# Board-to-tray cell with a collaborative arm

**Who needs it and why**
- Small electronics makers still move finished boards into trays by hand. They want one cell for this, beside people and without a fence.

**What it is**
- A six-axis collaborative arm with a two-finger gripper, on a wheeled pedestal between three belt conveyors.

**The work**
- Boards 84 × 50 mm, 30 g, with relays 11 × 14 mm and 11 mm high; one every 8 s.
- Antistatic trays, 160 × 112 × 25 mm. They arrive on one side of the board line and leave on the other.
- Boards that aren't picked travel straight on.

**The arm**
- 3 kg at the tool flange, at least 600 mm from the shoulder's axis.
- Repeatability ±0.05 mm.
- Tool face to ISO 9409-1-50-4-M6.
- Arm protected to IP54 and no heavier than 15 kg, so that one person can lift it on.

**Place and neighbours**
- The machine before the cell delivers at 570 mm above the floor; the one after it receives at 555 mm.
- Floor space 2.0 × 1.2 m, the arm's sweep not counted. Concrete floor.
- Arm height adjustable by 50 mm up and down at installation.
- Arm and pedestal can be wheeled away and brought back without teaching all positions again.
- Whole cell at most 100 kg.
- 230 V single phase, at most 1 kW.

**Safety**
- ISO 10218 and ISO/TS 15066.
- EN 60204-1, with emergency stops at least 600 mm above the floor, within reach of the loading end, the tray belt and the operator's panel.

**Business**
- 120 cells a year.
- Works cost at most 15,000 euros a cell.
- Processes and suppliers are open.

# The design

**What the joints must hold**

I start with the arm stretched out level. I split the reach into a 316 mm upper arm and a 284 mm forearm. The wrist adds √(70.5² + 54²) = 89 mm, so the flange reaches 689 mm from the shoulder's axis. There 3 kg makes 3 × 9.81 × 0.689 = 20 N m. My mass estimates for the arm itself add about 30 N m, so the shoulder holds 50 N m. The elbow holds about 20 N m and the first wrist joint 3.3 N m.

At ±0.05 mm and this radius, backlash decides the gear. A good planetary gearbox with 3 arcminutes of play moves the flange by 0.6 mm. I take strain wave gears, 100:1: a size 20 cup rated 52 N m with an 80 N m peak, and a flat size 14 rated 5.4 N m with a 19 N m peak. The frameless motors give 0.75 and 0.18 N m, or 75 and 18 N m after the gear before losses. With about 2.9 kg m² at full stretch, the 30 N m left up to the shoulder gear's peak allow at most 10 rad/s², so 180°/s takes 0.3 s or more, with the motor briefly above its rating.

**Two modules, used three times each**

A wrist whose three axes meet in one point is easier to program, but it needs three different drives packed into the forearm. The cost aim decides against it. An offset wrist lets me build the arm from one large module, 86 mm in diameter and 102 long, and one small one, 58 by 72, three of each. That makes 360 of each housing a year. I mill them from 6061: a casting would need patterns and still need every bearing, gear and motor bore machined. The elbow piece shares the large housing's outside.

Each module is a stack round a hollow tube: output flange, lip seal, crossed roller bearing, gear, motor, brake, two encoder rings and drive board. Cables outside the arm would snag people and need long loops for ±270°, so they run through the tubes. A 19-bit encoder step is 2π × 689 / 524,288 = 0.008 mm at the flange.

The brake sets the worst torque. In a large joint 1.2 N m × 100 = 120 N m, which I don't trust to screw friction. Four hardened 3 mm pins on a 24 mm circle take it: 120 / (4 × 0.012) = 2.5 kN each, 354 MPa in shear. In the wrists three 2 mm pins see 424 MPa at 30 N m. Hardened pins shear at about 1000 MPa; the pressure on the flexspline's holes, up to 513 MPa on the 1.3 mm that their chamfers leave, is for the gear's maker to confirm. Flange and clamp ring are 42CrMo4 and the nut ring C45; their pin holes are reamed together with the flexspline.

Modules and links join by a spigot in a socket, with eight radial countersunk screws that a straight driver reaches. A key pin allows one position only, and a silicone band covers the screws. The links are turned 6061, the upper arm 79 mm outside with a 63 mm bore.

**Power through a 13 mm hole**

At 24 V the arm's 750 W peak would draw 31 A; at 48 V it draws 16 A, which 20 A plugs and 1.5 mm² wires carry as far as the elbow. Two 24 V supplies in series feed the line, with a 40 mm fan blowing through them. A bus pair and an enable wire run alongside. Without the enable wire no joint motor can be driven and every joint brake closes. The wires are clamped at both ends of each tube, so they twist between the clamps and not at the contacts.

**Holding a board by its relay**

The relay is the best thing to hold. Two C45 racks on one 18-tooth pinion, module 0.6, move each finger 11 mm. The padded jaws go from 24 mm apart to 2 mm. The gear motor's 0.6 N m gives 0.6 / 0.0054 / 2 = 56 N a finger before friction.

**A tray belt over the board line**

The trays must cross the boards' path. A gap in the board line would stop the boards that travel on, so the tray belt goes over it. The feed belt runs at 564.5 mm and the runout at 560.5 mm, a small step down from machine to machine. The cross conveyor's rails start at 583 mm. A relay's top on the feed is at 577.1 mm, which leaves 5.9 mm. The tray belt's return run hangs level with the rails' lower edge, so it must be kept tight: below about 73 N of tension it sags the whole 5.9 mm. Its upper run lies at 626 mm.

All three frames are slotted aluminium profile, 22.5 mm square for legs and braces and 22.5 × 45 mm for the rails, bought as bar, sawn and drilled. Welded steel frames would need fixtures and coating, and would weigh more. Cheeks and slider beds are laser-cut 5052. Crowned drum motors turn at 80 rpm, about 0.2 m/s. A laser distance sensor stops the feed on a relay's edge and another stops the tray belt on a tray's edge; both tell the arm how far across the belt the work lies.

**A light pedestal that would tip**

I estimate that a brake stop from full speed tips the pedestal with up to 270 N m, while its weight rights only 80. Ballast would have to supply 190 N m over half the 325 mm foot spacing, about 120 kg, which breaks the 100 kg limit by itself. So each foot has a lug and a floor anchor. The two feet on the lifting side pull with 190 / 0.325 = 585 N, about 290 N each; in a stop across a diagonal one foot alone sees about 400 N. A lug reaches 68 mm out and its anchor sits 13 mm from the tip, so a foot that swivels can pry the anchor with 400 × 68 / 13 = 2.1 kN. An anchor rated 2 kN would be slightly overloaded there, so I take one rated 3 kN, set 65 mm deep. It still has to be tested with its lug, and for repeated refitting. The castors only serve to move the pedestal.

The column is two sawn S235 tubes, one inside the other, with M6 threads at 32 mm steps. It can be set 64 mm up or down before the arm goes on. A clamping lever holds it while the two screws go in. The arm's seat is milled after welding, because heat pulls the head out of flat. A 3 mm dock plate ties the conveyor frame to the pedestal, so that both return to the same place within its screws' 0.2 mm of play, which can grow to 0.9 mm at the pick place, and each conveyor cable parts at a plug on the floor.

**Assembly and service**

Each gear is built on the bench, its pins pressed through, then slid over the slowly turning wave generator. The first two modules are coupled on the bench; the rest of the arm grows outward from the base. Harnesses are made and tested beforehand, with plugs narrow enough to pass the tubes one after the other. The caps go on once everything is plugged in, and the gripper follows. For service a joint's cap comes off with three screws and shows the drive board with its plugs on top.

**Check against the brief**

- Payload and reach: met by estimate with 3 kg at the required 600 mm, where the raised arm loads the shoulder with 50 × 600 / 689 = 44 N m against 52. At 689 mm, 50 against 52 is too close until the arm is weighed. If the load's centre lies 100 mm beyond the flange, the shoulder needs just over 52 N m and the first wrist 5.6 against 5.4. Both are far below peak, but such a load can't be held there continuously.
- One board in 8 s: to be tested; my planned cycle takes 6.5 s.
- Repeatability and IP54: to be tested.
- Tool face: met, four M6 on a 50 mm circle and a 31.5 mm recess.
- Belt heights: met, 564.5 and 560.5 mm, between 570 and 555. Trays pass, and unpicked boards do while the tray belt is tight enough, which is to be tested; parts 6 mm taller than these relays would hit the cross conveyor.
- Floor space: met, 1.81 × 1.08 m of 2.0 × 1.2.
- Height setting: met, 64 mm each way in steps of 32 mm.
- Mass: met by estimate, arm 13 kg of 15 and cell 81 kg of 100.
- Power: 230 V single phase is met, and 1 kW by estimate: 830 W for the loads and about 0.9 kW with the supplies' losses. That holds only if the controller caps the arm's peak at 750 W, and the draw must be measured.
- Return without new teaching: to be tested.
- Emergency stops: met at the loading end with 613 mm and at the pendant with 604 mm. The tray belt's button, at 600.25 mm, has no room for sawing tolerance and screw play, so its box must move to the rail's upper slot, 22.5 mm higher. Kept below the rail's top edge, the one at the loading end would top out at 555 mm, so its two brackets are screwed on with their shelf uppermost and the box stands above the rail. With the panel 100 mm lower on the mast, the pendant's button would hang at 504 mm.
- Rest of EN 60204-1: to be tested, with earth bonds and insulation first.
- ISO 10218 and ISO/TS 15066: to be tested. Contact is sensed from motor current and the two encoders. No arm joint has a hard stop; software limits protect the harness.
- Cost: not costed; quotes must be summed against the 15,000 euros. Two module sizes, one profile family and no casting or moulding tools serve it.

Three more weak spots remain. The floor anchors and their lugs have yet to be tested for a diagonal stop. A brake stop loads the gears above their repeated peak, so their momentary rating must be confirmed. The wrists' harness twists over a short length, so it is made of torsion-rated wire, whose life there is still to be tested.

design.py (build123d, millimetres) builds the pieces and their assembly, and ends with product, the parts list, where each made piece names the folder of its shop programs. Its other words: bodies: what moves as one, the first standing still; joins: how the copies of a body hold; joints: a tree, each at 0 in the pose drawn; stops: copies that meet at the end of a range; couples: gears, screws, belts and cables; cables: drawn only; order: each copy with the way it comes from, and how far; show: about six seconds of the product at work; stands: false if it is held, hung or bolted down; mounted: what a wall, door or bench holds; yearly: how many are made in a year; spec: the ratings, loads, sizes and flows of such a product; drives: what moves each axis; tools: tool points with their payload; tolerances: datums, sizes and fits that matter, by piece. Part 1 of 5:

FILE: design.py
"""Six-axis collaborative arm with a two-finger gripper, on a wheeled pedestal between three belt conveyors."""
import math
from collections import defaultdict, namedtuple
from functools import cache
from itertools import combinations
from types import SimpleNamespace as Sizes

from build123d import *


# ---------------------------------------------------------------- arm
UPPER_ARM, FOREARM = 316, 284  # from axis to axis
SWING, LEAN, DIP = 4, 20.5, 33
RATIO = 100
SEAM_GAP = 0.5  # between a socket's lip and the housing that turns in front of it
FIT, BOND, PRESS = 0.02, 0.05, 0.012  # on the diameter: play of a pilot and of a bonded seat, interference of a bearing's turning ring
PIN_PRESS = 0.02  # the hole of a pressed pin is cut with an undersize reamer
COUPLING_SCREWS, COUPLING_PLAY = 8, 0.04  # radial screws under each seam band, and the spigot's play
COUPLING_DRAW = 0.04  # the spigot's threads lie so far out from the countersinks, whose cones draw it against its shoulder
GASKET, GASKET_FITTED, CAP_RIM = 1.5, 1, 3  # foam, squeezed by a third when the cap sits on its posts
CLAMP_GAP = 0.3  # hub, bearing cap and motor shaft stop short, so that their screws clamp even the narrowest rings of the bearings
WAVE, WAVE_FITTED = 1.1, 0.7  # the spring washer on the floating rear motor bearing: 31 N in a large joint, 17 N in a small one
BOARD, READER = 1.6, 1
LEAD_BUSH, TOOL_SLEEVE = (6, 7, 3.5), (3.5, 6, 17.5)  # slit, round the motor's leads and the tool socket's four wires
LEAD_SLOT, TUBE_PLAY = 5, 0.01  # the motor's leads are laid into the brake plate from its rim; the cable tube slides into its bearing
MOTOR_PLUG, BRAKE_PLUG, PORT_SOCKET, GRIPPER_PLUG = (9, 6.5, 4.5), (5, 4, 3), (7, 5, 4.5), (5, 5, 5)  # wide, deep, high
PORT_PLUG = (4.8, 4.5, 2.6)  # it goes through the socket block and the tool flange's wall with its wires behind it
SOCKET_WALL, SOCKET_RIB, SOCKET_H, PLUG_H, BUS_PLUG_W, PLUG_KEY, WIRE_Z = 0.6, 0.3, 3.2, 3.2, 3.1, 1.2, 2.2  # the harness's three plugs go into their socket from above
CLIP_L, CLIP_GAP, CLIP_WALL, CLIP_HOOK = 2.6, 0.2, 0.7, 0.5  # the clip on a drive board, between the tube and its socket
GRIP_SUNK, GRIP_L, GRIP_TIGHT, SQUEEZE = 1.2, 4, 0.4, 0.2  # the rubber grip in a tube's output end is tight by so much a side; its holes, like those in the clip's block, are smaller than the wires
SOCKET_AT, WIRE, WIRE_PITCH, WIRE_BEND, THIN_WIRE, THIN_BEND = 9, 1.5, 2, 4.6, 1, 3.2

# A module's z runs from its housing's output end to its cap; its side port looks along +x.
LARGE = Sizes(
    name="Large", d=86, length=102, port_z=46, port_d=83, port_x=60, blend=4, band_d=84.5, band_gap=1.4, cap_skin=1.5,
    lip=9.5, groove_d=80, socket_d=73, cavity_d=66, floor_x=42.5, way_x=36.5, way_w=12, way_z=62, coupling=(3, 8), key=(4, 8),
    seal=(35, 45, 4), cross=(30, 55, 10), cross_z=4.5, collar_d=75.2, cord=2,  # output bearing and seals
    gear_d=70, gear_pcd=62, gear_n=16, gear_screw=(3, 45), gear_sunk=4.3, spline_w=7.5, pitch_d=50.8,  # size 20 gear
    boss_z=16, boss_d=32, boss_t=3, cup=21.3, hub_pcd=24, hub_n=8, hub_screw=(3, 30), pins=4, pin=(3, 16), nut_t=5,  # its flexspline
    cam_pcd=23.5, cam_screw=(3, 8), cam_web=3, tube=(15, 1), nose=(13.4, 2.2), shaft_bore=17, tube_seal=(15, 20, 3), waves=6,
    ball=(30, 37, 4), tube_ball=(15, 21, 4), stator=(70, 51, 10), stack_z=59, winding=5, rim=2, rotor_bore=40,  # motor
    plate_z=75, plate_t=4, chamber_d=82, post_pcd=75.5, post_m=3, post_af=5.5, lead_r=30,
    brake=(62, 9.5), brake_pcd=54, brake_screw=(3, 10), flats=27.5, ring_seat=26, ring_d=42, board_z=92,
    socket=(16, 10), amps=20, power_wire=2.2, wire_bend=6.7,
    rated=52, peak=80)
SMALL = Sizes(
    name="Small", d=58, length=72, port_z=31, port_d=55, port_x=39.5, blend=3, band_d=56.5, band_gap=0.5, cap_skin=1.2,
    lip=7, groove_d=53, socket_d=48, cavity_d=44, floor_x=28, way_x=23.5, way_w=8, way_z=40, coupling=(2, 6), key=(2.5, 6),
    seal=(24, 32, 4), cross=(20, 36, 8), cross_z=3.5, collar_d=54, cord=1.5,  # output bearing and seals
    gear_d=50, gear_pcd=44, gear_n=8, gear_screw=(2.5, 25), gear_sunk=3.3, spline_w=4.5, pitch_d=35.6,  # flat size 14 gear
    boss_z=13.5, boss_d=23, boss_t=1.5, cup=6.5, hub_pcd=15, hub_n=6, hub_screw=(2.5, 20), pins=3, pin=(2, 12), nut_t=3.5,  # its flexspline
    cam_pcd=15, cam_screw=(2, 6), cam_web=2.5, tube=(9, 0.5), nose=(8.4, 1.1), shaft_bore=10, tube_seal=(9, 13, 3), waves=4,
    ball=(20, 27, 4), tube_ball=(9, 14, 4.5), stator=(44, 31, 8), stack_z=35.5, winding=3.5, rim=1.4, rotor_bore=22,  # motor
    plate_z=47.5, plate_t=3.5, chamber_d=54, post_pcd=49, post_m=2, post_af=4, lead_r=19.5,
    brake=(42, 8.5), brake_pcd=36.5, brake_screw=(2, 10), flats=18, ring_seat=17, ring_d=28, board_z=63,
    socket=(12, 7), amps=10, power_wire=WIRE, wire_bend=WIRE_BEND,
    rated=5.4, peak=19)
for s in (LARGE, SMALL):
    s.body = s.length - CAP_RIM - GASKET_FITTED  # the housing's rear face
    s.cross_top = s.cross_z + s.cross[2]
    s.hub_end = s.cross_top - 1.5
    s.hub_face = s.hub_end - CLAMP_GAP
    s.spline_z = s.boss_z + s.cup
    s.bulkhead = s.spline_z + s.spline_w
    s.nut_z = s.boss_z + s.boss_t
    s.pin_z = s.nut_z + s.nut_t - s.pin[1]
    s.shaft_z = s.bulkhead + CLAMP_GAP
    s.front_ball = s.bulkhead + 1.7
    s.room_z = s.stack_z - s.winding - 0.7
    s.plate_top = s.plate_z + s.plate_t
    s.rear_ball = s.plate_top - 1 - WAVE_FITTED - s.ball[2]
    s.shaft_end = s.board_z - 3
    s.tube_ball_z = s.shaft_end - s.tube_ball[2]
    s.tube_seal_z = s.tube_ball_z - s.tube_seal[2]
    s.board_top = s.board_z + BOARD
    s.ring_top = s.shaft_end + 1.7
    s.tube_from, s.tube_to = 1.5 - s.lip, s.ring_top + s.nose[1]
    s.band_bore = round(0.978 * s.groove_d, 1)  # the band is stretched into its groove
    s.coupling_z = -(s.lip + SEAM_GAP) / 2
BOARD_POSTS, CAP_POSTS, BRAKE_SCREWS, BRAKE_LEADS = (30, 150, 270), (90, 210, 330), (0, 120, 240), 60  # angles
UPPER_TUBE, FORE_TUBE = UPPER_ARM - 2 * LARGE.port_x, FOREARM - LARGE.port_x - SMALL.port_x
UPPER_D, FORE_D, FLARE = 79, 54, 26
UPPER_BORE, FORE_BORE, ELBOW_BORE, ELBOW_WINDOW = 63, 40, 68, 50
BASE_H, BASE_FOOT, BASE_FLANGE, BASE_PCD, BASE_SCREWS = 41, 107, 12, 97, 6
NOTCH_W, NOTCH_DEEP = 10, 6  # in the base's flange, for the screws' heads
BASE_FLOOR, DOWEL_AT, DOWEL_SLOT = 6, 45, 7
TOOL_D, TOOL_H, TOOL_PCD, TOOL_RECESS, TOOL_RECESS_DEEP = 63, 23, 50, 31.5, 6.2  # ISO 9409-1-50-4-M6
TOOL_CAVITY, TOOL_LEDGE, TOOL_BOARD_Z, TOOL_BOARD_PCD = 40, 31, -14.4, 35
TOOL_SOCKET_AT, PORT_SOCKET_AT = Pos(0, 6), Pos(0, -16)  # on the tool board
BLOCK_W, BLOCK_OUT, BLOCK_TOP, BLOCK_H = 22, 50, -7.5, 15  # it ends half a millimetre behind the tool face
BLOCK_SOCKET_Z, BLOCK_WAY_Z, BLOCK_SCREW_Z = -13, -11.3, -17.5

# ---------------------------------------------------------------- gripper
ADAPTER_T, GRIP_TOP, GRIP_WAIST, GRIP_D, GRIP_H, GRIP_COVER, FINGER_L = 7, 50, 36, 52, 56, 3, 31
ADAPTER_BOSS, ADAPTER_BOSS_H, ADAPTER_BORE, GRIP_MOTOR = 38, 9, 27, (26, 42)
GRIP_SCREWS = (0, 110, 235)  # unevenly spaced, so that the gripper goes on in one way only
MODULE, TEETH, RACK_H, RACK_BACK, RACK_X = 0.6, 18, 6, 10.8, (-12, 22)
PITCH_R, BACKLASH, MOTOR_FACE = MODULE * TEETH / 2, 0.06, -43
FINGER_X, FINGER_W, STEM_Y, STROKE = (13, 22), 10, (6.4, 10.2), 11
PAD_T, PAD_L, PAD_FROM_TIP = 1, 14, 1  # rubber on each finger's inner face
FINGER_TOP, FINGER_HEEL = -GRIP_COVER - 0.3, 5

# ---------------------------------------------------------------- pedestal
PLATE_X, PLATE_Y, PLATE_TOP, PLATE_T = (-281, 197), (-205, 199), 110, 10
CORNER, CORNER_H, CORNERS = 64, 62, [(x, y) for x in (-226, 153) for y in (-165, 160)]
FOOT_LUG, ANCHOR_AT = (26, 6), 55  # each foot is screwed to the floor through a lug that reaches out past the plate
CASTORS = [(-185, 50, 180), (-30, -120, 270), (95, 20, 90), (-22, 140, 90)]  # swivel axis, and the way the wheel trails
CASTOR_HOLES = [(x, y) for x in (-30.75, 30.75) for y in (-25.75, 25.75)]
COLUMN, COLUMN_Y, COLUMN_TOP = (70, 80, 4), 4, 440
RAM, RAM_FOOT = (60, 70, 3), 216  # the column's inner tube, which the screws draw and push into the outer one's front left corner
RAM_X, RAM_Y = (RAM[0] - COLUMN[0]) / 2 + COLUMN[2], COLUMN_Y + (RAM[1] - COLUMN[1]) / 2 + COLUMN[2]
RAM_KNOB, RAM_STEP, KNOB_ARM, KNOB_TURN = 332, 32, 20, -20  # the knob holds the head while the two screws go in
RAM_SCREWS = (RAM_KNOB - RAM_STEP, RAM_KNOB + RAM_STEP)
RAM_THREADS = [RAM_KNOB + k * RAM_STEP for k in range(-3, 4)]  # before the arm goes on, the head can be set up to two steps higher or lower
NUT_STRIP, RAM_JACKS = (20, 10, 224), [(y, z) for y in (-20, 20) for z in (RAM_FOOT + 2 * RAM_STEP + 15, COLUMN_TOP - 15)]
COLUMN_MARKS = 234  # the lowest of the small holes in the column's faces
HEAD_X, HEAD_Y, HEAD_TOP, HEAD_H, SHEET = (-58, 64), (-58, 140), 624, 53, 1.5
SEAT_D, SEAT_DEEP = BASE_FOOT + 2, 0.5  # the base's seat, at HEAD_TOP, is milled into the head after welding
HEAD_RIM = HEAD_TOP + SEAT_DEEP
MAST, MAST_AT, MAST_TOP = 22, (-175, 168), 1216
MAST_TUBE, CABLE_HOLE = (MAST, MAST, 2), (0, 0, 30)
MAST_PORT, MAST_LIP = 11, (1.5, 1)  # the grommet's hole behind the junction box, and its lips' width and thickness
PANEL_X, PANEL_Z, PANEL_T = (-277, -107), (460, 646), 5  # so high that the pendant's stop button is 600 mm or more above the floor
PANEL_SCREWS, PENDANT_STUDS, JUNCTION_Z = (500, 620), [(x, 530) for x in (-242, -142)], 335
PENDANT_T, PENDANT_LIFT, STUD_NECK, STUD_HEAD = 22, 12, (6, 3.2), (11, 2.5)  # the pendant hangs on two studs, and lifts off
TOWER_D, TOWER_STEM, TOWER_BASE, TOWER_TIER = 37, 33, 26, 30
# A box lies on its outer side: x along it, y up, z across.
TALL_BOX = Sizes(name="Tall", l=180, h=150, w=86, leg=25, inset=35, port=30, vents=(180,), at=Plane((23, 137, 210), (0, -1, 0), (-1, 0, 0)).location)
LOW_BOX = Sizes(name="Low", l=117, h=94, w=70, leg=20, inset=10, port=20, vents=(0,), at=Plane((-40, -195, 177), (-1, 0, 0), (0, 1, 0)).location)
BOX_LEG, HANDLE_L, HANDLE_H, HANDLE_D, HANDLE_BEND, HANDLE_FOOT = 10, 45, 16, 4, 8, (7, 1.5)
COVER_PLAY, COVER_GRIP = 0.3, 4  # a cover's lips lie on its tub's edges, and the lower one stands out for a finger
CONTROLLER, CONTROLLER_X = (120, 136, 76), -22  # in the tall box
SUPPLY, SUPPLY_Y, SUPPLY_SCREWS = (102, 25.5, 51), (-0.75, 28.75), (-30, 30)  # two 4 x 2 x 1 inch units on the low box's cover, 4 mm from each other and from the roof
FAN_S, FAN_T, FAN_P, FAN_BORE, FAN_HUB, FAN_ARM, FAN_BLADES, FAN_GUARD = 40, 10, 32, 37.4, 21, 2, 7, 1.5  # on the low box's far end wall
FAN_AT = (14, 34)  # in line with the gap between the supplies
LOW_VENTS, TALL_VENTS = range(-31, 30, 6), range(-14, 65, 7)  # the lower edge of each slit
INLET_AT, CORD_HOLE = (-23, -29.2), (-86, -100, 34)  # the mains inlet in the low box's cover, and its cord's way through the plate
TUB_EARTH, COVER_EARTH, PLATE_EARTH = (22, 12), (27, -30), (-50, -178)  # the earth studs; the tub's is the main earth terminal
TUB_RINGS, COVER_RINGS = (180, 0, -44), (20, 180, 210)  # the way each ring terminal points, from the sheet up
EARTH_NUT, EARTH_RING, EARTH_TAIL = 4.6, 0.75, (17, 0, 1.65)

# ---------------------------------------------------------------- conveyors
PROFILE, GAUGE, OVERHANG = 22.5, 277.5, 61
SLOT, SLOT_LIP, SLOT_W, SLOT_DEEP, CORE = 6, 1.8, 11.2, 6.8, 4.2  # T-slot 6, M5 core
CHEEK_T, BED_T, AXLE_D, AXLE_FLATS, AXLE_PLAY, TAKE_UP = 6, 2, 12, 10, 0.3, 8
INSIDE = GAUGE - PROFILE
CROWN = 0.4  # the outer quarters of each roller taper by so much a side, which keeps the belt in the middle
DOCK_T, DOCK_X, DOCK_Y = 3, 186, (-190, -10)  # the plate that locates the line on the pedestal: its thickness, and its screws there
DARK = Sizes(name="Dark", length=904, leg=517.5, brace=62)
ORANGE = Sizes(name="Orange", length=931, leg=583, brace=PLATE_TOP + DOCK_T + PROFILE / 2)
FEED = Sizes(name="Feed", frame=DARK, roller=50, axis=20, tail=22, head=28, belt=(220, 2), at=Pos(-650, -586, 0))
RUNOUT = Sizes(name="Runout", frame=DARK, roller=40, axis=21.5, tail=22, head=23, belt=(232, 1.5), at=Pos(1159, -586, 0) * Rot(0, 0, 180))  # its drum faces the feed's; its take-up is at the free end
CROSS = Sizes(name="Cross", frame=ORANGE, roller=40, axis=21.5, tail=21, head=22, belt=(232, 1.5), at=Pos(355, -849, 0) * Rot(0, 0, 90))
DARK_TOP, CROSS_SIDE = DARK.leg + 2 * PROFILE, CROSS.at.position.X + (GAUGE + PROFILE) / 2  # the faces that the brackets tie together
TIE_LEG, TIE_T, TIE_W, TIE_HOLE = 45, 5, 20, ORANGE.leg + PROFILE / 2 - DARK_TOP
CONNECTOR_L, CONNECTOR_SCREWS = 80, (-30, -10, 10, 30)  # in the rails' upper slots, from the feed to the runout
STOP_BOX, STOP_SCREWS, STOP_OFF, COUPLING = (84, 40, 26), (-31, 31), 6, (15, 90)  # a stop button's box with its screws off the middle, and a cable's plug and socket
PENDANT_CORD, CROSS_CORD = 6, 5  # twelve cores to the pendant, and seven to the cross conveyor's stop box and sensor, each of 0.2 mm2
STOP_X, STOP_Y = -510, -250  # one stands beside the feed's loading end, its button up; the other is on the cross conveyor, clear of the runout
SENSOR, SENSOR_BEAM, SENSOR_SCREWS = (36, 20, 17), 13, (-12, 12)  # on a rail, looking across the belt
BOARD_EDGE, TRAY_EDGE = 60.5, -400  # where the beams meet a board's foremost relay at the pick place, and a tray at the filling place
TRAY, TRAYS = (147, 100, 25), [(335, -68), (335, -350), (335, -605)]
WORK, WORKS = (84, 50), [(x, y) for x in (-538, -341, -144, 53) for y in (-512, -624)]

# ---------------------------------------------------------------- outlines and holes
PITCH = {2: 0.4, 2.5: 0.45, 3: 0.5, 4: 0.7, 5: 0.8, 6: 1, 8: 1.25, 10: 1.5}
CLEAR = {2: 2.4, 2.5: 2.9, 3: 3.4, 4: 4.5, 5: 5.5, 6: 6.6, 8: 9}
CAP_HEAD = {2: 3.8, 2.5: 4.5, 3: 5.5, 4: 7, 5: 8.5, 6: 10}  # ISO 4762
BUTTON_HEAD = {4: (7.6, 2.2), 5: (9.5, 2.75), 6: (10.5, 3.3), 8: (14, 4.4)}  # ISO 7380
KEY = {2: 1.5, 2.5: 2, 3: 2.5, 4: 3, 5: 4, 6: 5, 8: 6}
UP, DOWN = (0, 0, 1), (0, 0, -1)
ON_FLOOR = (Align.CENTER, Align.CENTER, Align.MIN)
Bore = namedtuple("Bore", "at along d depth tap thread pitch through sink well reamed", defaults=(0, 0, 0, False, 0, None, False))


def path(points):
    """A closed outline as (from, to, radius) pieces; a positive radius turns left. A point's third number chamfers that corner, or, if negative, rounds it."""
    cut = []
    for before, here, after in zip(points[-1:] + points[:-1], points, points[1:] + points[:1]):
        p, size = Vector(here[:2]), here[2] if len(here) > 2 else 0
        back, on = (Vector(before[:2]) - p).normalized(), (Vector(after[:2]) - p).normalized()
        reach = size if size >= 0 else -size / math.tan(math.radians(back.get_angle(on)) / 2)
        cut.append((tuple(p + back * reach)[:2], tuple(p + on * reach)[:2], math.copysign(size, on.cross(back).Z) if size < 0 else 0))
    pieces = [piece for k, (a, b, r) in enumerate(cut) for piece in ((a, b, r), (b, cut[(k + 1) % len(cut)][0], 0))]
    return [piece for piece in pieces if math.dist(piece[0], piece[1]) > 1e-6]


def sketch(points, plane=Plane.XZ):
    with BuildSketch(plane) as drawn:
        with BuildLine():
            for a, b, r in path(points):
                RadiusArc(a, b, -r) if r else Line(a, b)
        make_face()
    return drawn.sketch


def oblong(x0, x1, y0, y1, corner=0):
    return [(x0, y0, corner), (x1, y0, corner), (x1, y1, corner), (x0, y1, corner)]


def band(inner, outer, z0, z1, edge=0):
    """The half section of a plain ring."""
    return oblong(inner / 2, outer / 2, z0, z1, edge) if inner else [(0, z0), (outer / 2, z0, edge), (outer / 2, z1, edge), (0, z1)]


def polar(r, angle, z=0):
    return (r * math.cos(math.radians(angle)), r * math.sin(math.radians(angle)), z)


def circle(pcd, angles, z, start=0):
    """Points on a pitch circle: at the given angles, or so many evenly spaced."""
    return [polar(pcd / 2, a, z) for a in (angles if isinstance(angles, tuple) else [start + 360 * k / angles for k in range(angles)])]


def tapped(at, along, m, thread, through=False, pitch=0):
    pitch = pitch or PITCH[m]
    return Bore(at, along, round((m - pitch) * 20 + 0.01) / 20, thread + (2 if through else 2.5) * pitch, m, thread, pitch, through)


def countersunk(at, along, m, depth, under=0.0):
    """For an ISO 10642 screw whose head lies so far under the face."""
    return Bore(at, along, CLEAR[m], depth, sink=2.24 * m + 2 * under)


def counterbored(at, along, m, depth, sunk):
    return Bore(at, along, CLEAR[m], depth, well=(CAP_HEAD[m] + 0.3, sunk))


@cache
def cutter(hole):
    """What drill, tap and countersink take out, from z = 0 downward."""
    r = hole.d / 2
    mouth = ([(hole.sink / 2, 0), (r, r - hole.sink / 2)] if hole.sink else
             [(hole.well[0] / 2, 0), (hole.well[0] / 2, -hole.well[1]), (r, -hole.well[1])] if hole.well else
             [(hole.tap / 2, 0), (hole.tap / 2, -hole.thread), (r, -hole.thread)] if hole.tap else [(r, 0)])
    with BuildPart() as tool:
        revolve(sketch([(0, 0.5), (mouth[0][0], 0.5), *mouth, (r, -hole.depth), (0, -hole.depth - 0.6 * r)]), Axis.Z)
    return tool.part


def mouth(hole, sunk=0.0):
    """The place of a screw in a hole, its head so far in."""
    return Plane(Vector(hole.at) + Vector(hole.along) * sunk, z_dir=-Vector(hole.along)).location


def drill(holes):
    add([cutter(hole._replace(at=None, along=None)).moved(mouth(hole)) for hole in holes], mode=Mode.SUBTRACT)


def turned(profile, holes=()):
    """A piece of the lathe: its half section revolved, then drilled."""
    with BuildPart() as piece:
        revolve(sketch(profile), Axis.Z)
        if holes:
            drill(holes)
    return piece.part


# ---------------------------------------------------------------- the coupling between two modules or links: a spigot in a socket
def seam_frame(s):
    """The side port's seam: z looks out of the port, and the spigot of what is coupled there lies below z = 0."""
    return Pos(s.port_x, 0, s.port_z) * Rot(0, 90, 0)


def radial(s, d, frame, shift=0.0):
    spots = circle(d, COUPLING_SCREWS, s.coupling_z + shift, 180 / COUPLING_SCREWS)
    return [(tuple((frame * Pos(p)).position), tuple((frame * Pos(0, 0, p[2])).position.sub((frame * Pos(p)).position).normalized())) for p in spots]


def socket_holes(s, frame=Pos()):
    return [countersunk(at, way, s.coupling[0], (s.groove_d - s.socket_d) / 2 + 0.5, 0.05 * s.coupling[0]) for at, way in radial(s, s.groove_d, frame)]


def spigot_holes(s, frame=Pos(), bore=0):
    m, length = s.coupling
    thread = (s.socket_d - bore) / 2 + 0.3 if bore else length + 0.2 - (s.groove_d - s.socket_d) / 2 + 2 * PITCH[m]
    return [*[tapped(at, way, m, thread, bool(bore)) for at, way in radial(s, s.socket_d, frame, COUPLING_DRAW)], key_hole(s, frame)]


def key_deep(s):
    return s.key[1] + 0.3 - (s.groove_d - s.socket_d) / 2


def key_hole(s, frame=Pos()):
    """A pin stands out from each spigot and enters the slot in the socket's lip, so that a seam closes in one position only."""
    at = frame * Pos(s.socket_d / 2, 0, s.coupling_z)
    return Bore(tuple(at.position), tuple((at * Pos(-1, 0, 0)).position - at.position), s.key[0] - PIN_PRESS, key_deep(s) + 0.5, reamed=True)


def key_slot(s):
    """Across the lip, as (inner radius, outer radius, half width, floor)."""
    return (s.socket_d / 2 - 1, s.groove_d / 2 + 1, (s.key[0] + FIT) / 2, s.coupling_z - s.key[0] / 2 - 0.4)


def cut_key_slot(s, frame=Pos()):
    inner, outer, half, floor = key_slot(s)
    extrude(frame * sketch(oblong(inner, outer, -half, half), Plane.XY.offset(floor)), -floor, mode=Mode.SUBTRACT)


def socket_lip(s):
    """A socket's half section, from the foot of the band's groove to the shoulder that stops the spigot."""
    return [(s.groove_d / 2, -s.lip), (s.groove_d / 2, -SEAM_GAP), (s.socket_d / 2, -SEAM_GAP, 0.4), (s.socket_d / 2, -s.lip)]


def seam_band(s):
    return turned(band(s.band_bore, s.band_d, -s.lip, -s.band_gap))


# ---------------------------------------------------------------- the pieces of a joint module that are made
def tee(s, front=0.0):
    """A barrel with a side port, blended into each other, and the port's socket."""
    with BuildPart() as shell:
        with Locations((0, 0, front)):
            Cylinder(s.d / 2, s.body - front, align=ON_FLOOR, rotation=(0, 0, 180))
        with BuildSketch(Plane.YZ):
            with Locations((0, s.port_z)):
                Circle(s.port_d / 2)
        extrude(amount=s.port_x - SEAM_GAP)
        fillet([e for e in shell.edges() if e.geom_type not in (GeomType.LINE, GeomType.CIRCLE)], s.blend)
        room = [(0, s.floor_x - s.port_x), (0, 1), (s.d, 1), (s.d, -s.lip), *socket_lip(s), (s.cavity_d / 2, -s.lip), (s.cavity_d / 2, s.floor_x - s.port_x)]
        add(seam_frame(s) * turned(room), mode=Mode.SUBTRACT)
        cut_key_slot(s, seam_frame(s))
        drill(socket_holes(s, seam_frame(s)))
    return shell.part


def gear_bores(s):
    """(diameter, depth) from the front: the O-ring's recess, the gear's seat, a relief for the wave generator and the shaft's hole."""
    return [(s.collar_d + 0.2, s.cross_z + 0.8 * s.cord), (s.gear_d, s.bulkhead), (s.pitch_d + 2.4, s.bulkhead + 0.7), (s.ball[1] - 2, s.front_ball + 1)]


def motor_bores(s):
    """(diameter, floor) from the rear: the chamber, the stator's seat, the room of its windings and the front bearing's seat."""
    return [(s.chamber_d, s.plate_z), (s.stator[0] + BOND, s.stack_z), (s.stator[0] - 2 * s.rim + 0.4, s.room_z), (s.ball[1] + FIT, s.front_ball)]


def gear_threads(s):
    m, length = s.gear_screw
    return [tapped(p, UP, m, s.gear_sunk + length - s.bulkhead + 1.6 * PITCH[m]) for p in circle(s.gear_pcd, s.gear_n, s.bulkhead)]


def post_threads(s):
    return [tapped(p, DOWN, s.post_m, 2 * s.post_m + 1) for p in circle(s.post_pcd, BOARD_POSTS + CAP_POSTS, s.plate_z)]


def cable_way(s):
    """A pocket in the port's floor, as (y, z), that opens into the chamber."""
    return oblong(-s.way_w / 2, s.way_w / 2, s.way_z, s.port_z + s.cavity_d / 2 - 0.8, -3.2)


def housing(s):
    with BuildPart() as body:
        add(tee(s))
        for d, depth in gear_bores(s):
            Cylinder(d / 2, depth, align=ON_FLOOR, mode=Mode.SUBTRACT)
        for d, floor in motor_bores(s):
            with Locations((0, 0, floor)):
                Cylinder(d / 2, s.body - floor, align=ON_FLOOR, mode=Mode.SUBTRACT)
        for d, z in housing_lead_ins(s):
            revolve(sketch([(0, z - 0.4), (d / 2, z - 0.4), (d / 2 + 0.4, z), (d / 2, z + 0.4), (0, z + 0.4)]), Axis.Z, mode=Mode.SUBTRACT)
        extrude(sketch(cable_way(s), Plane.YZ.offset(s.way_x)), s.floor_x - s.way_x + 1, dir=(1, 0, 0), mode=Mode.SUBTRACT)
        drill(gear_threads(s) + post_threads(s))
    return body.part


def housing_lead_ins(s):
    """(diameter, z) of the bores' chamfered mouths: the gear's seat, then the chamber, the stator's seat and the bearing's."""
    return [(s.gear_d, gear_bores(s)[0][1]), (s.chamber_d, s.body), (s.stator[0] + BOND, s.plate_z), (s.ball[1] + FIT, s.room_z)]


def flange_profile(s):
    bore, rim, seal, hub = (s.tube[0] + BOND) / 2, (s.socket_d - COUPLING_PLAY) / 2, s.seal[0] / 2, s.cross[0] / 2
    return [(bore, -s.lip, 0.4), (rim, -s.lip, 0.5), (rim, -1, 0.3), (seal, -1), (seal, s.cross_z, 0.5), (hub, s.cross_z), (hub, s.hub_face, 0.4), (bore, s.hub_face, 0.3)]


def flange_holes(s):
    m, length = s.hub_screw
    return [counterbored(p, UP, m, s.hub_face + s.lip, s.nut_z + s.nut_t - length + s.lip) for p in circle(s.hub_pcd, s.hub_n, -s.lip)]


def pin_spots(s, z):
    """Hardened pins between the hub's screws are tight in nut ring, flexspline, clamp ring and flange, which are screwed together, reamed as one and marked as a set. They carry the brake's torque without the screws' friction."""
    return circle(s.hub_pcd, s.pins, z, 180 / s.hub_n)


def flange_pin_holes(s):
    return [Bore(p, DOWN, s.pin[0] - PIN_PRESS, s.hub_face - s.pin_z + 0.8, sink=s.pin[0] + 0.6, reamed=True) for p in pin_spots(s, s.hub_face)]


def bearing_cap_profile(s):
    seal, collar, pilot, seat, end = s.seal[1] / 2, s.collar_d / 2, (s.gear_d - FIT) / 2, s.cross[1] / 2, s.cross_top - CLAMP_GAP
    return [(seal, 0, 0.3), (collar, 0, 0.3), (collar, s.cross_z, 0.2), (pilot, s.cross_z), (pilot, end, 0.4), (seat, end, 0.4), (seat, s.cross_z), (seal, s.cross_z)]


def bearing_cap_holes(s):
    return [counterbored(p, UP, s.gear_screw[0], s.cross_top, s.gear_sunk) for p in circle(s.gear_pcd, s.gear_n, 0)]


def spacer_profile(s):
    """Its lip carries the output bearing's clamping force, and is as thick as the flexspline's floor allows."""
    lip, pilot, room, back = s.seal[1] / 2 - 0.5, (s.gear_d - 2 * FIT) / 2, s.pitch_d / 2 + 1.3, s.nut_z - 0.9
    return [(lip, s.cross_top), (pilot, s.cross_top, 0.4), (pilot, s.spline_z, 0.4), (room, s.spline_z, 0.3), (room, back, -0.8), (lip, back)]


def gear_holes(s, z0, z1):
    return [Bore(p, UP, CLEAR[s.gear_screw[0]], z1 - z0) for p in circle(s.gear_pcd, s.gear_n, z0)]


def hub_holes(s, z0, z1, lead_in=0.0):
    return [*[Bore(p, UP, CLEAR[s.hub_screw[0]], z1 - z0) for p in circle(s.hub_pcd, s.hub_n, z0)], *[Bore(p, DOWN, s.pin[0] - PIN_PRESS, z1 - z0, through=True, sink=lead_in and s.pin[0] + 2 * lead_in, reamed=True) for p in pin_spots(s, z1)]]


def clamp_ring_holes(s):
    return hub_holes(s, s.hub_end, s.boss_z, 0.3)


def clamp_ring_profile(s):
    bore, pilot, rim, seat = s.tube[0] / 2 + 0.1, (s.cross[0] - 2 * FIT) / 2, s.boss_d / 2 + 1.6, (s.boss_d + FIT) / 2
    return [(bore, s.hub_end), (pilot, s.hub_end, 0.3), (pilot, s.cross_top), (rim, s.cross_top, 0.2), (rim, s.boss_z + 0.6, 0.2), (seat, s.boss_z + 0.6), (seat, s.boss_z), (bore, s.boss_z)]


def nut_ring_profile(s):
    return band(s.tube[0] + BOND, s.boss_d - 1, s.nut_z, s.nut_z + s.nut_t, 0.3)


def nut_ring_holes(s):
    return [*[tapped(p, UP, s.hub_screw[0], s.nut_t, True) for p in circle(s.hub_pcd, s.hub_n, s.nut_z)], *[Bore(p, UP, s.pin[0] - PIN_PRESS, s.nut_t, through=True, reamed=True) for p in pin_spots(s, s.nut_z)]]


def tube_profile(s):
    """It is the shaft of the seal in the motor shaft: hardened and ground, with a nose that is smaller than the free lip and opens it."""
    bore, r, (nose, length) = s.tube[0] / 2 - s.tube[1], (s.tube[0] - TUBE_PLAY) / 2, s.nose
    return [(bore, s.tube_from), (r, s.tube_from, 0.2), (r, s.tube_to - length), (nose / 2, s.tube_to), (bore, s.tube_to)]


def cable_tube(s):
    return turned(tube_profile(s))


def shaft_profile(s):
    bore, seat, nest = s.shaft_bore / 2, (s.ball[0] + PRESS) / 2, (s.tube_ball[1] - PRESS) / 2
    shoulder, rotor = s.ball[0] / 2 + 0.9, (s.rotor_bore - 0.03) / 2
    front, collar, brake, ring = s.front_ball + s.ball[2], s.stack_z - 0.5, s.ball[0] / 2 - 0.25, (s.ring_seat - BOND) / 2
    return [(bore, s.shaft_z, 0.3), (seat, s.shaft_z, 0.4), (seat, front), (shoulder, front), (shoulder, collar - 1.5), (rotor + 1.5, collar - 1.5, 0.2), (rotor + 1.5, collar, 0.2), (rotor, collar),
            *([(rotor, s.rear_ball - 1.5, 0.4), (shoulder, s.rear_ball - 1.5)] if rotor > shoulder + 1 else []), (shoulder if rotor > shoulder + 1 else rotor, s.rear_ball, 0.3), (seat, s.rear_ball),
            (seat, s.plate_top - 1), (brake, s.plate_top - 0.5), (brake, s.shaft_end - 2, 0.3), (ring, s.shaft_end - 2), (ring, s.shaft_end, 0.2),
            (nest, s.shaft_end, 0.3), (nest, s.tube_ball_z), (s.tube_seal[1] / 2, s.tube_ball_z), (s.tube_seal[1] / 2, s.tube_seal_z), (bore, s.tube_seal_z)]


def shaft_threads(s):
    m, length = s.cam_screw
    return [tapped(p, UP, m, length - s.cam_web + 2 * PITCH[m]) for p in circle(s.cam_pcd, 4, s.shaft_z, 45)]


def motor_shaft(s):
    with BuildPart() as shaft:
        revolve(sketch(shaft_profile(s)), Axis.Z)
        with Locations(*[(0, side * (s.flats / 2 + 2), s.plate_top + 1) for side in (1, -1)]):  # two flats drive the brake disc
            Box(s.ball[0], 4, s.brake[1], align=ON_FLOOR, mode=Mode.SUBTRACT)
        drill(shaft_threads(s))
    return shaft.part


def brake_plate_profile(s):
    seat, rim, foot, hub, floor = s.ball[1] / 2, (s.chamber_d - FIT) / 2, s.rear_ball - 0.4, s.ball[1] / 2 + 1.6, s.rear_ball + s.ball[2] + WAVE_FITTED
    return [(seat, foot, 0.3), (hub, foot, 0.2), (hub, s.plate_z), (rim, s.plate_z, 0.4), (rim, s.plate_top, 0.3), (seat - 1.5, s.plate_top), (seat - 1.5, floor), (seat, floor)]


def brake_plate_holes(s):
    return [*[Bore(p, DOWN, CLEAR[s.post_m], s.plate_t) for p in circle(s.post_pcd, BOARD_POSTS + CAP_POSTS, s.plate_top)],
            *[tapped(p, DOWN, s.brake_screw[0], s.plate_t, True) for p in circle(s.brake_pcd, BRAKE_SCREWS, s.plate_top)]]


def lead_slot(s):
    """From the rim to the seat of the slit bush, so that the plate goes on and comes off with the motor's plug on its leads."""
    return oblong(-s.d, -s.lead_r, -LEAD_SLOT / 2, LEAD_SLOT / 2)


def cable_notch(s):
    return oblong(s.way_x - 1, s.d, -s.way_w / 2 - 1, s.way_w / 2 + 1, -2.2)


def brake_plate(s):
    with BuildPart() as plate:
        revolve(sketch(brake_plate_profile(s)), Axis.Z)
        extrude(sketch(cable_notch(s), Plane.XY.offset(s.plate_z)), s.plate_t, mode=Mode.SUBTRACT)
        extrude(sketch(lead_slot(s), Plane.XY.offset(s.plate_z)), s.plate_t, mode=Mode.SUBTRACT)
        with Locations((-s.lead_r, 0, s.plate_z)):
            Cylinder(LEAD_BUSH[1] / 2, s.plate_t, align=ON_FLOOR, mode=Mode.SUBTRACT)
        drill(brake_plate_holes(s))
    return plate.part


def cap_profile(s):
    under, dish = s.length - CAP_RIM, s.post_pcd / 2 - 1.12 * s.post_m - 1
    return [(0, s.length - s.cap_skin), (dish, s.length - s.cap_skin), (dish, under), (s.d / 2, under), (s.d / 2, s.length, -1.5), (0, s.length)]


def cap_holes(s):
    return [countersunk(p, DOWN, s.post_m, CAP_RIM) for p in circle(s.post_pcd, CAP_POSTS, s.length)]


def gasket(s):
    return turned(band(s.chamber_d, s.d, s.body, s.body + GASKET))


def brake_leads(s):
    return polar(s.brake_pcd / 2, BRAKE_LEADS)[:2]


def board_cutouts(s):
    """(x, y, diameter) in a drive board: the tube, its own screws, the cap's posts, the harness, and the leads of motor and brake."""
    return [(0, 0, s.tube[0] + 2), *[(*p[:2], s.post_m + 0.2) for p in circle(s.post_pcd, BOARD_POSTS, 0)],
            *[(*p[:2], s.post_af + 2.5) for p in circle(s.post_pcd, CAP_POSTS, 0)], (s.chamber_d / 2 - 0.5, 0, s.way_w + 4),
            lead_hole(s), (*brake_leads(s), BRAKE_PLUG[0] + 1)]


def lead_hole(s):
    """The motor's plug goes through it on edge."""
    return (-s.lead_r, 0, MOTOR_PLUG[1] + 1.5)


def drive_board(s):
    with BuildPart() as board:
        with BuildSketch():
            Circle(s.chamber_d / 2 - 0.2)
            for x, y, d in board_cutouts(s):
                with Locations((x, y)):
                    Circle(d / 2, mode=Mode.SUBTRACT)
        extrude(amount=BOARD)
    return board.part


# ---------------------------------------------------------------- the units of a joint module that are bought
def race(size, outer, z=0.0):
    """One ring of a rolling bearing; the rolling elements are a ridge on the inner one."""
    d, od, w = size
    p, h, c = (d + od) / 4, (od - d) / 8, z + w / 2
    if outer:
        return turned([(p + 0.2, z), (od / 2, z, 0.3), (od / 2, z + w, 0.3), (p + 0.2, z + w), (p + 0.2, c + h), (p + 0.2 + h, c), (p + 0.2, c - h)])
    return turned([(d / 2, z, 0.3), (p - 0.2, z), (p - 0.2, c - h), (p + 0.18, c - h), (p + 0.18 + h, c), (p + 0.18, c + h), (p - 0.2, c + h), (p - 0.2, z + w), (d / 2, z + w, 0.3)])


def lip_seal(s):
    """As it is sold: its rim is 0.2 larger than its seat, and its lip 0.6 smaller than the flange's land."""
    lip, rim, w = s.seal[0] / 2 - 0.3, s.seal[1] / 2 + 0.1, s.seal[2]
    return turned([(lip + 1, 0), (rim, 0, 0.3), (rim, w, 0.3), (rim - 1.1, w), (rim - 1.1, 1), (lip + 1.6, 1), (lip + 1.6, w - 0.4), (lip + 0.5, w - 0.4), (lip, w - 1), (lip + 1, w - 2.5)])


def tube_seal(s):
    """It turns with the motor's shaft and runs on the cable tube, its lip toward the gear's grease. Drawn as it is sold."""
    lip, rim, w = s.tube_seal[0] / 2 - 0.2, s.tube_seal[1] / 2 + 0.1, s.tube_seal[2]
    return turned([(lip + 0.6, w), (rim, w, 0.2), (rim, 0, 0.2), (rim - 0.8, 0), (rim - 0.8, w - 1), (lip + 1, w - 1), (lip + 0.9, 0.4), (lip + 0.3, 0.4), (lip, 0.9), (lip + 0.6, w - 1)])


def wave_washer(s):  # drawn flat, and only 0.2 into the ring that it presses on
    floor = s.rear_ball + s.ball[2] + WAVE_FITTED
    return turned(band(s.ball[1] - 2.8, s.ball[1] - 0.4, floor - WAVE_FITTED - 0.2, floor))


def o_ring(s):
    with BuildPart() as ring:
        Torus((s.gear_d + s.cord) / 2, s.cord / 2)
    return ring.part


def circular_spline(s):
    return turned(band(s.pitch_d + 0.7, s.gear_d - FIT, s.spline_z, s.bulkhead, 0.3), gear_holes(s, s.spline_z, s.bulkhead))


def flexspline(s):
    bore, boss, cup, floor = s.tube[0] / 2 + 0.5, s.boss_d / 2, s.pitch_d / 2 + 0.3, s.nut_z - 0.5
    return turned([(bore, s.boss_z), (boss, s.boss_z, 0.3), (boss, floor), (cup, floor, 0.4), (cup, s.bulkhead), (cup - 0.5, s.bulkhead), (cup - 0.5, s.nut_z), (bore, s.nut_z)], hub_holes(s, s.boss_z, s.nut_z, 0.2))


def cam_holes(s):
    return [Bore(p, UP, CLEAR[s.cam_screw[0]], s.cam_web) for p in circle(s.cam_pcd, 4, s.bulkhead - s.cam_web, 45)]


def wave_generator(s):
    """Its collar clamps the front bearing's inner ring on the shaft. That bearing is bonded against the housing's shoulder, and takes the gear's thrust both ways."""
    bore, well, rim, web, pilot = s.shaft_bore / 2, s.cam_pcd / 2 + s.cam_screw[0] + 0.5, s.pitch_d / 2 - 0.25, s.bulkhead - s.cam_web, (s.ball[0] + PRESS + FIT) / 2
    return turned([(bore, web), (well, web), (well, s.spline_z), (rim, s.spline_z, 0.3), (rim, s.bulkhead), (pilot + 1.2, s.bulkhead), (pilot + 1.2, s.front_ball), (pilot, s.front_ball), (pilot, s.bulkhead), (bore, s.bulkhead)], cam_holes(s))


def stator_stack(s):
    with BuildPart() as stack:
        revolve(sketch(band(s.stator[1], s.stator[0], s.stack_z, s.stack_z + s.stator[2], 0.2)), Axis.Z)
        add(windings(s), mode=Mode.SUBTRACT)
    return stack.part


def windings(s):
    inner, outer, top = s.stator[1] + 2, s.stator[0] - 2 * s.rim - 0.6, s.stack_z + s.stator[2]
    with BuildPart() as coils:
        revolve(sketch(band(inner, outer, s.stack_z - s.winding, s.stack_z, 0.8)), Axis.Z)
        revolve(sketch(band(inner, outer, top, top + s.winding, 0.8)), Axis.Z)
        with BuildSketch(Plane.XY.offset(s.stack_z)):
            with PolarLocations((inner + outer) / 4, 18):
                Rectangle((outer - inner) / 2 - 2, inner / 14)
        extrude(amount=s.stator[2])
    return coils.part


def rotor(s):
    return turned(band(s.rotor_bore, s.stator[1] - 1.2, s.stack_z - 0.5, s.stack_z + s.stator[2] + 0.5, 0.3))


def brake_holes(s):
    m, length = s.brake_screw
    return [counterbored(p, DOWN, m, s.brake[1], s.brake[1] + s.plate_t - length) for p in circle(s.brake_pcd, BRAKE_SCREWS, s.plate_top + s.brake[1])]


def brake(s):
    """Magnet, armature and pressure plate, round the room of the disc."""
    bore, room, z = s.ball[0] / 2 + 1.5, s.brake_pcd / 2 - s.brake_screw[0] - 0.6, s.plate_top
    with BuildPart() as body:
        revolve(sketch([(bore, z), (s.brake[0] / 2, z, 0.3), (s.brake[0] / 2, z + s.brake[1], 0.3), (bore, z + s.brake[1]), (bore, z + 3.6), (room, z + 3.6), (room, z + 1.4), (bore, z + 1.4)]), Axis.Z)
        with Locations((-s.lead_r - 3, 0, z)):  # the motor's leads pass here
            Box(10, 8, s.brake[1], align=ON_FLOOR, mode=Mode.SUBTRACT)
        drill(brake_holes(s))
    return body.part


def brake_disc(s):
    with BuildPart() as disc:
        with BuildSketch() as seat:
            Circle(s.ball[0] / 2 - 0.22)
            Rectangle(s.d, s.flats + 0.06, mode=Mode.INTERSECT)
        with BuildSketch(Plane.XY.offset(s.plate_top + 1.5), mode=Mode.PRIVATE) as face:
            Circle(s.brake_pcd / 2 - s.brake_screw[0] - 1)
            add(seat.sketch, mode=Mode.SUBTRACT)
        extrude(face.sketch, 2)
    return disc.part


def motor_ring(s):
    seat, hub, z = s.ring_seat / 2, s.ring_seat / 2 + 1.8, s.shaft_end
    return turned([(seat, z - 2, 0.3), (hub, z - 2), (hub, z + 0.2), (s.ring_d / 2, z + 0.2), (s.ring_d / 2, s.ring_top), (seat, s.ring_top)])


def output_ring(s):
    seat, z = (s.tube[0] + BOND) / 2, s.shaft_end
    return turned([(seat, z), (seat + 0.9, z), (seat + 0.9, z + 0.4), (s.ring_seat / 2 - 0.6, z + 0.4), (s.ring_seat / 2 - 0.6, s.ring_top), (seat, s.ring_top)])


def reader(s):
    return turned(band(s.tube[0] + 2, s.ring_d + 2, s.board_z - READER, s.board_z))


def slit(d, z0, z1):
    """The cut that opens a bush on its +x side, so that it goes round wires that have their plugs on."""
    with BuildPart() as cut:
        extrude(sketch(oblong(0, d, -0.05, 0.05), Plane.XY.offset(z0)), z1 - z0)
    return cut.part


def wire_guard(s):
    """A rubber collar in the tube's nose, 0.3 larger than the bore."""
    bore = s.tube[0] - 2 * s.tube[1]
    return turned([(bore / 2 - 0.5, -3), (bore / 2 + 0.15, -3, 0.3), (bore / 2 + 0.15, 0), (s.tube[0] / 2, 0), (s.tube[0] / 2, 0.6), (bore / 2 - 0.5, 0.6, -0.5)])


def harness(s):
    """(diameter, finish, place across) of +48 V, the enable wire, the bus pair and 0 V, side by side."""
    out = WIRE + s.power_wire / 2 + 0.2
    return [(s.power_wire, "red plastic", -out), (WIRE, "yellow plastic", -0.8), (WIRE, "blue plastic", 0.8), (s.power_wire, "black plastic", out)]


def harness_half(s):
    d, _, x = harness(s)[-1]
    return x + d / 2

def wire_seats(wires, plane, length):
    """A hole for each wire, on a slit that reaches them all from one side."""
    with BuildPart() as seats:
        with BuildSketch(plane):
            for d, _, x in harness(wires):
                with Locations((x, 0)):
                    Circle((d - SQUEEZE) / 2)
            with Locations((harness(wires)[0][2], 0)):
                Rectangle(4 * harness_half(wires), 0.1, align=(Align.MIN, Align.CENTER))
        extrude(amount=length)
    return seats.part


def harness_grip(s, wires):
    """A slit rubber plug in the tube's output end. It clamps the wires to the output, at one end of the length that twists."""
    bore, end = s.tube[0] / 2 - s.tube[1], GRIP_SUNK + GRIP_L
    with BuildPart() as grip:
        revolve(sketch([(0, GRIP_SUNK), (bore - 0.5, GRIP_SUNK), (bore - 0.5, -0.6, -0.5), (s.tube[0] / 2, -0.6), (s.tube[0] / 2, 0), (bore + GRIP_TIGHT, 0), (bore + GRIP_TIGHT, end, 2 * GRIP_TIGHT), (0, end)]), Axis.Z)
        add(wire_seats(wires, Plane.XY.offset(-0.6), end + 0.6), mode=Mode.SUBTRACT)
    return grip.part


def block_half(s):
    return harness_half(s) + 1


def harness_block(s, wires):
    """A slit rubber block in the clip on the drive board. It clamps the wires to the housing, at the other end of the length that twists."""
    with BuildPart() as block:
        extrude(sketch(oblong(-block_half(s), block_half(s), SOCKET_WALL, SOCKET_WALL + PLUG_H + SQUEEZE)), CLIP_L / 2, both=True)
        add(wire_seats(wires, Plane((0, -CLIP_L / 2, WIRE_Z), (1, 0, 0), (0, 1, 0)), CLIP_L), mode=Mode.SUBTRACT)
    return block.part


def harness_clip(s):
    """It is soldered on two anchor pads of its own. Its hooks snap over the rubber block and squeeze it."""
    inside, hook = block_half(s), SOCKET_WALL + PLUG_H
    half = [(inside + CLIP_WALL, 0), (inside + CLIP_WALL, hook + 1), (inside, hook + 1), (inside - CLIP_HOOK, hook + 0.2), (inside - CLIP_HOOK, hook), (inside, hook), (inside, SOCKET_WALL)]
    with BuildPart() as clip:
        extrude(sketch(half + [(-x, z) for x, z in half[::-1]]), CLIP_L / 2, both=True)
    return clip.part


def make_lead_bush():
    bore, d, length = LEAD_BUSH
    with BuildPart() as bush:
        revolve(sketch(band(bore, d - BOND, -length, 0, 0.1)), Axis.Z)
        add(slit(d, -length, 0), mode=Mode.SUBTRACT)
    return bush.part


def make_tool_sleeve():
    bore, d, length = TOOL_SLEEVE
    with BuildPart() as sleeve:
        revolve(sketch(band(bore, d + 0.2, 0, length)), Axis.Z)
        add(slit(d, 0, length), mode=Mode.SUBTRACT)
    return sleeve.part


def post_length(s, cap):
    return (s.length - CAP_RIM if cap else s.board_z) - s.plate_top


def post(s, cap):
    """A male-female standoff that stands on z = 0. It is tightened with a stud driver in its upper thread."""
    m, length = s.post_m, post_length(s, cap)
    with BuildPart() as standoff:
        with BuildSketch():
            RegularPolygon(s.post_af / 2, 6, major_radius=False, rotation=30)
        extrude(amount=length)
        with Locations((0, 0, -s.plate_t - 2 * m)):
            Cylinder(m / 2, s.plate_t + 2 * m, align=ON_FLOOR)
        with Locations((0, 0, length)):
            Hole(m / 2, 7)
    return standoff.part


def board_plug(size):  # plug and socket as one piece
    """A keyed, latching plug in its socket on top of a board. The wires enter at y = 0."""
    wide, deep, high = size
    with BuildPart() as plug:
        extrude(sketch(oblong(-wide / 2, wide / 2, 0, deep, 0.4), Plane.XY), high - 0.6)
        with Locations((0, 0.35 * deep, high - 0.6)):
            Box(wide / 3, deep / 2, 0.6, align=ON_FLOOR)
    return plug.part


def plug_outlines(s):
    """The harness ends in three narrow plugs, which pass the tube and the side port one after the other. A cut corner keys each pole."""
    bus, side, back = BUS_PLUG_W / 2, s.socket[0] / 2 - SOCKET_WALL, s.socket[1] - SOCKET_WALL
    minus = [(bus + SOCKET_RIB, SOCKET_WALL), (side, SOCKET_WALL), (side, back, PLUG_KEY), (bus + SOCKET_RIB, back)]
    return {"plus": [(-x, *rest) for x, *rest in minus[::-1]], "bus": oblong(-bus, bus, SOCKET_WALL, back), "minus": minus}


def harness_plug(s, pole):  # without its latch
    with BuildPart() as plug:
        extrude(sketch(plug_outlines(s)[pole], Plane.XY.offset(SOCKET_WALL)), PLUG_H, dir=UP)
    return plug.part


def harness_socket(s):
    """The wires enter at y = 0."""
    wide, deep = s.socket
    with BuildPart() as socket:
        extrude(sketch(oblong(-wide / 2, wide / 2, 0, deep, 0.4), Plane.XY), SOCKET_H)
        for outline in plug_outlines(s).values():
            extrude(sketch(outline, Plane.XY.offset(SOCKET_WALL)), SOCKET_H, dir=UP, mode=Mode.SUBTRACT)
        extrude(sketch(oblong(-harness_half(s) - 0.1, harness_half(s) + 0.1, 0, SOCKET_WALL), Plane.XY.offset(WIRE_Z - s.power_wire / 2)), SOCKET_H, dir=UP, mode=Mode.SUBTRACT)
    return socket.part


def make_port_plug():  # without its latch
    wide, deep, high = PORT_PLUG
    with BuildPart() as plug:
        extrude(sketch([(-wide / 2, 0), (wide / 2, 0), (wide / 2, high, 0.6), (-wide / 2, high)]), deep, dir=(0, 1, 0))
    return plug.part


PORT_PLUG_AT = Pos(0, -0.5, BLOCK_WAY_Z - TOOL_BOARD_Z - 1.3 - PORT_PLUG[2] / 2)  # in its socket


def make_port_socket():
    wide, deep, high = PORT_SOCKET
    with BuildPart() as socket:
        extrude(sketch(oblong(-wide / 2, wide / 2, 0, deep, 0.4), Plane.XY), high)
        add(PORT_PLUG_AT * make_port_plug(), mode=Mode.SUBTRACT)
    return socket.part


def hanging_plug(size):  # plug and socket as one piece
    """A plug, keyed by one corner, in its socket under a board."""
    x, y = size[0] / 2, size[1] / 2
    with BuildPart() as plug:
        extrude(sketch([(-x, -y), (x, -y), (x, y, 0.8), (-x, y)], Plane.XY), size[2], dir=DOWN)
    return plug.part


def plug_places(s):
    """On a drive board: the socket of the wires from the tube, and that of the wires from the port."""
    return [Pos(0, s.tube[0] / 2 + SOCKET_AT / 2), Pos(s.way_x - 5) * Rot(0, 0, 90)]


def clip_place(s):
    return plug_places(s)[0] * Pos(0, -CLIP_GAP - CLIP_L / 2)


def lead_places(s):
    """On a drive board: the plugs of the motor and of the brake, beside the holes that their leads come up through."""
    return [Pos(WIRE_BEND - s.lead_r) * Rot(0, 0, -90), Pos(*brake_leads(s)) * Pos(THIN_BEND + 0.4) * Rot(0, 0, -90)]


@cache
def screw(standard, m, length):
    """Socket screws to ISO 4762, 7380, 10642 and 4026; the shank points to -z."""
    shank, key = [(0, -length), (m / 2, -length, 0.12 * m)], KEY[m]
    if standard == "ISO4762":
        head, top = [(m / 2, 0), (CAP_HEAD[m] / 2, 0), (CAP_HEAD[m] / 2, m, 0.08 * m)], m
    elif standard == "ISO7380":
        (d, top), key = BUTTON_HEAD[m], 0.62 * m
        head = [(m / 2, 0), (d / 2, 0), (d / 2, 0.15 * top), (0.45 * d, 0.4 * top), (0.22 * d, top)]
    elif standard == "ISO10642":
        head, top, key = [(m / 2, -0.62 * m), (1.12 * m, 0)], 0, 0.65 * m
    else:
        head, top, key = [(m / 2, 0)], 0, 0.5 * m
    with BuildPart() as bolt:
        revolve(sketch([*shank, *head, (0, top)]), Axis.Z)
        with BuildSketch(Plane.XY.offset(top)):
            RegularPolygon(key / 2, 6, major_radius=False)
        extrude(amount=-0.4 * m, mode=Mode.SUBTRACT)
    return bolt.part


# ---------------------------------------------------------------- base, links and tool flange
def base_profile():
    s, floor = LARGE, BASE_FLOOR - BASE_H
    return [(8.1, -BASE_H), (BASE_FOOT / 2, -BASE_H, 0.5), (BASE_FOOT / 2, BASE_FLANGE - BASE_H, 1), (s.band_d / 2, BASE_FLANGE - BASE_H, -0.8), (s.band_d / 2, -s.lip), *socket_lip(s),
            (s.cavity_d / 2, -s.lip), (s.cavity_d / 2, floor), (8.1, floor)]


def base_holes():
    return [Bore(p, DOWN, CLEAR[5], BASE_FLANGE - NOTCH_DEEP) for p in circle(BASE_PCD, BASE_SCREWS, BASE_FLANGE - NOTCH_DEEP - BASE_H)]


def base_dowels():
    return [Bore((0, y, -BASE_H), UP, 5, 6.5, reamed=True) for y in (-DOWEL_AT, DOWEL_AT)]


def dowel_slot():
    """The first dowel places the base; the second stands in this slot and only clocks it."""
    half = (base_dowels()[1].d + FIT) / 2
    return oblong(-half, half, DOWEL_AT - DOWEL_SLOT / 2, DOWEL_AT + DOWEL_SLOT / 2, -2.2)


def make_base():
    with BuildPart() as base:
        revolve(sketch(base_profile()), Axis.Z)
        with BuildSketch(Plane.XY.offset(BASE_FLANGE - BASE_H)):
            with PolarLocations(BASE_PCD / 2 + NOTCH_W / 2, BASE_SCREWS):
                SlotCenterToCenter(NOTCH_W, NOTCH_W)
        extrude(amount=-NOTCH_DEEP, mode=Mode.SUBTRACT)
        cut_key_slot(LARGE)
        dowel_hole = base_dowels()[0]
        extrude(sketch(dowel_slot(), Plane.XY.offset(-BASE_H)), dowel_hole.depth, mode=Mode.SUBTRACT)
        drill(base_holes() + [dowel_hole] + socket_holes(LARGE))
    return base.part


def make_base_socket():  # socket and cable plug as one piece
    """A flanged circular socket that is pushed through the base's floor from below and held by its ring nut."""
    return turned([(0, -20), (9, -20, 1), (9, -3), (11, -3), (11, 0), (8, 0), (8, BASE_FLOOR + 7, 0.5), (0, BASE_FLOOR + 7)])


def make_socket_nut():
    with BuildPart() as nut:
        with BuildSketch():
            RegularPolygon(10, 6, major_radius=False)
            Circle(8, mode=Mode.SUBTRACT)
        extrude(amount=3)
    return nut.part


FAR_END = Rot(180, 0, 0)


def upper_arm_profile():
    s, spigot, end = LARGE, (LARGE.socket_d - COUPLING_PLAY) / 2, UPPER_TUBE
    return [(UPPER_BORE / 2, -s.lip, 0.5), (spigot, -s.lip, 0.5), (spigot, 0), (s.band_d / 2, 0, 0.3), (s.band_d / 2, 2.5), (UPPER_D / 2, 12, -50), (UPPER_D / 2, end - 12, -50),
            (s.band_d / 2, end - 2.5), (s.band_d / 2, end, 0.3), (spigot, end), (spigot, end + s.lip, 0.5), (UPPER_BORE / 2, end + s.lip, 0.5)]


def upper_arm_holes():
    return spigot_holes(LARGE, bore=UPPER_BORE) + spigot_holes(LARGE, Pos(0, 0, UPPER_TUBE) * FAR_END, UPPER_BORE)


def make_upper_arm():
    return turned(upper_arm_profile(), upper_arm_holes())
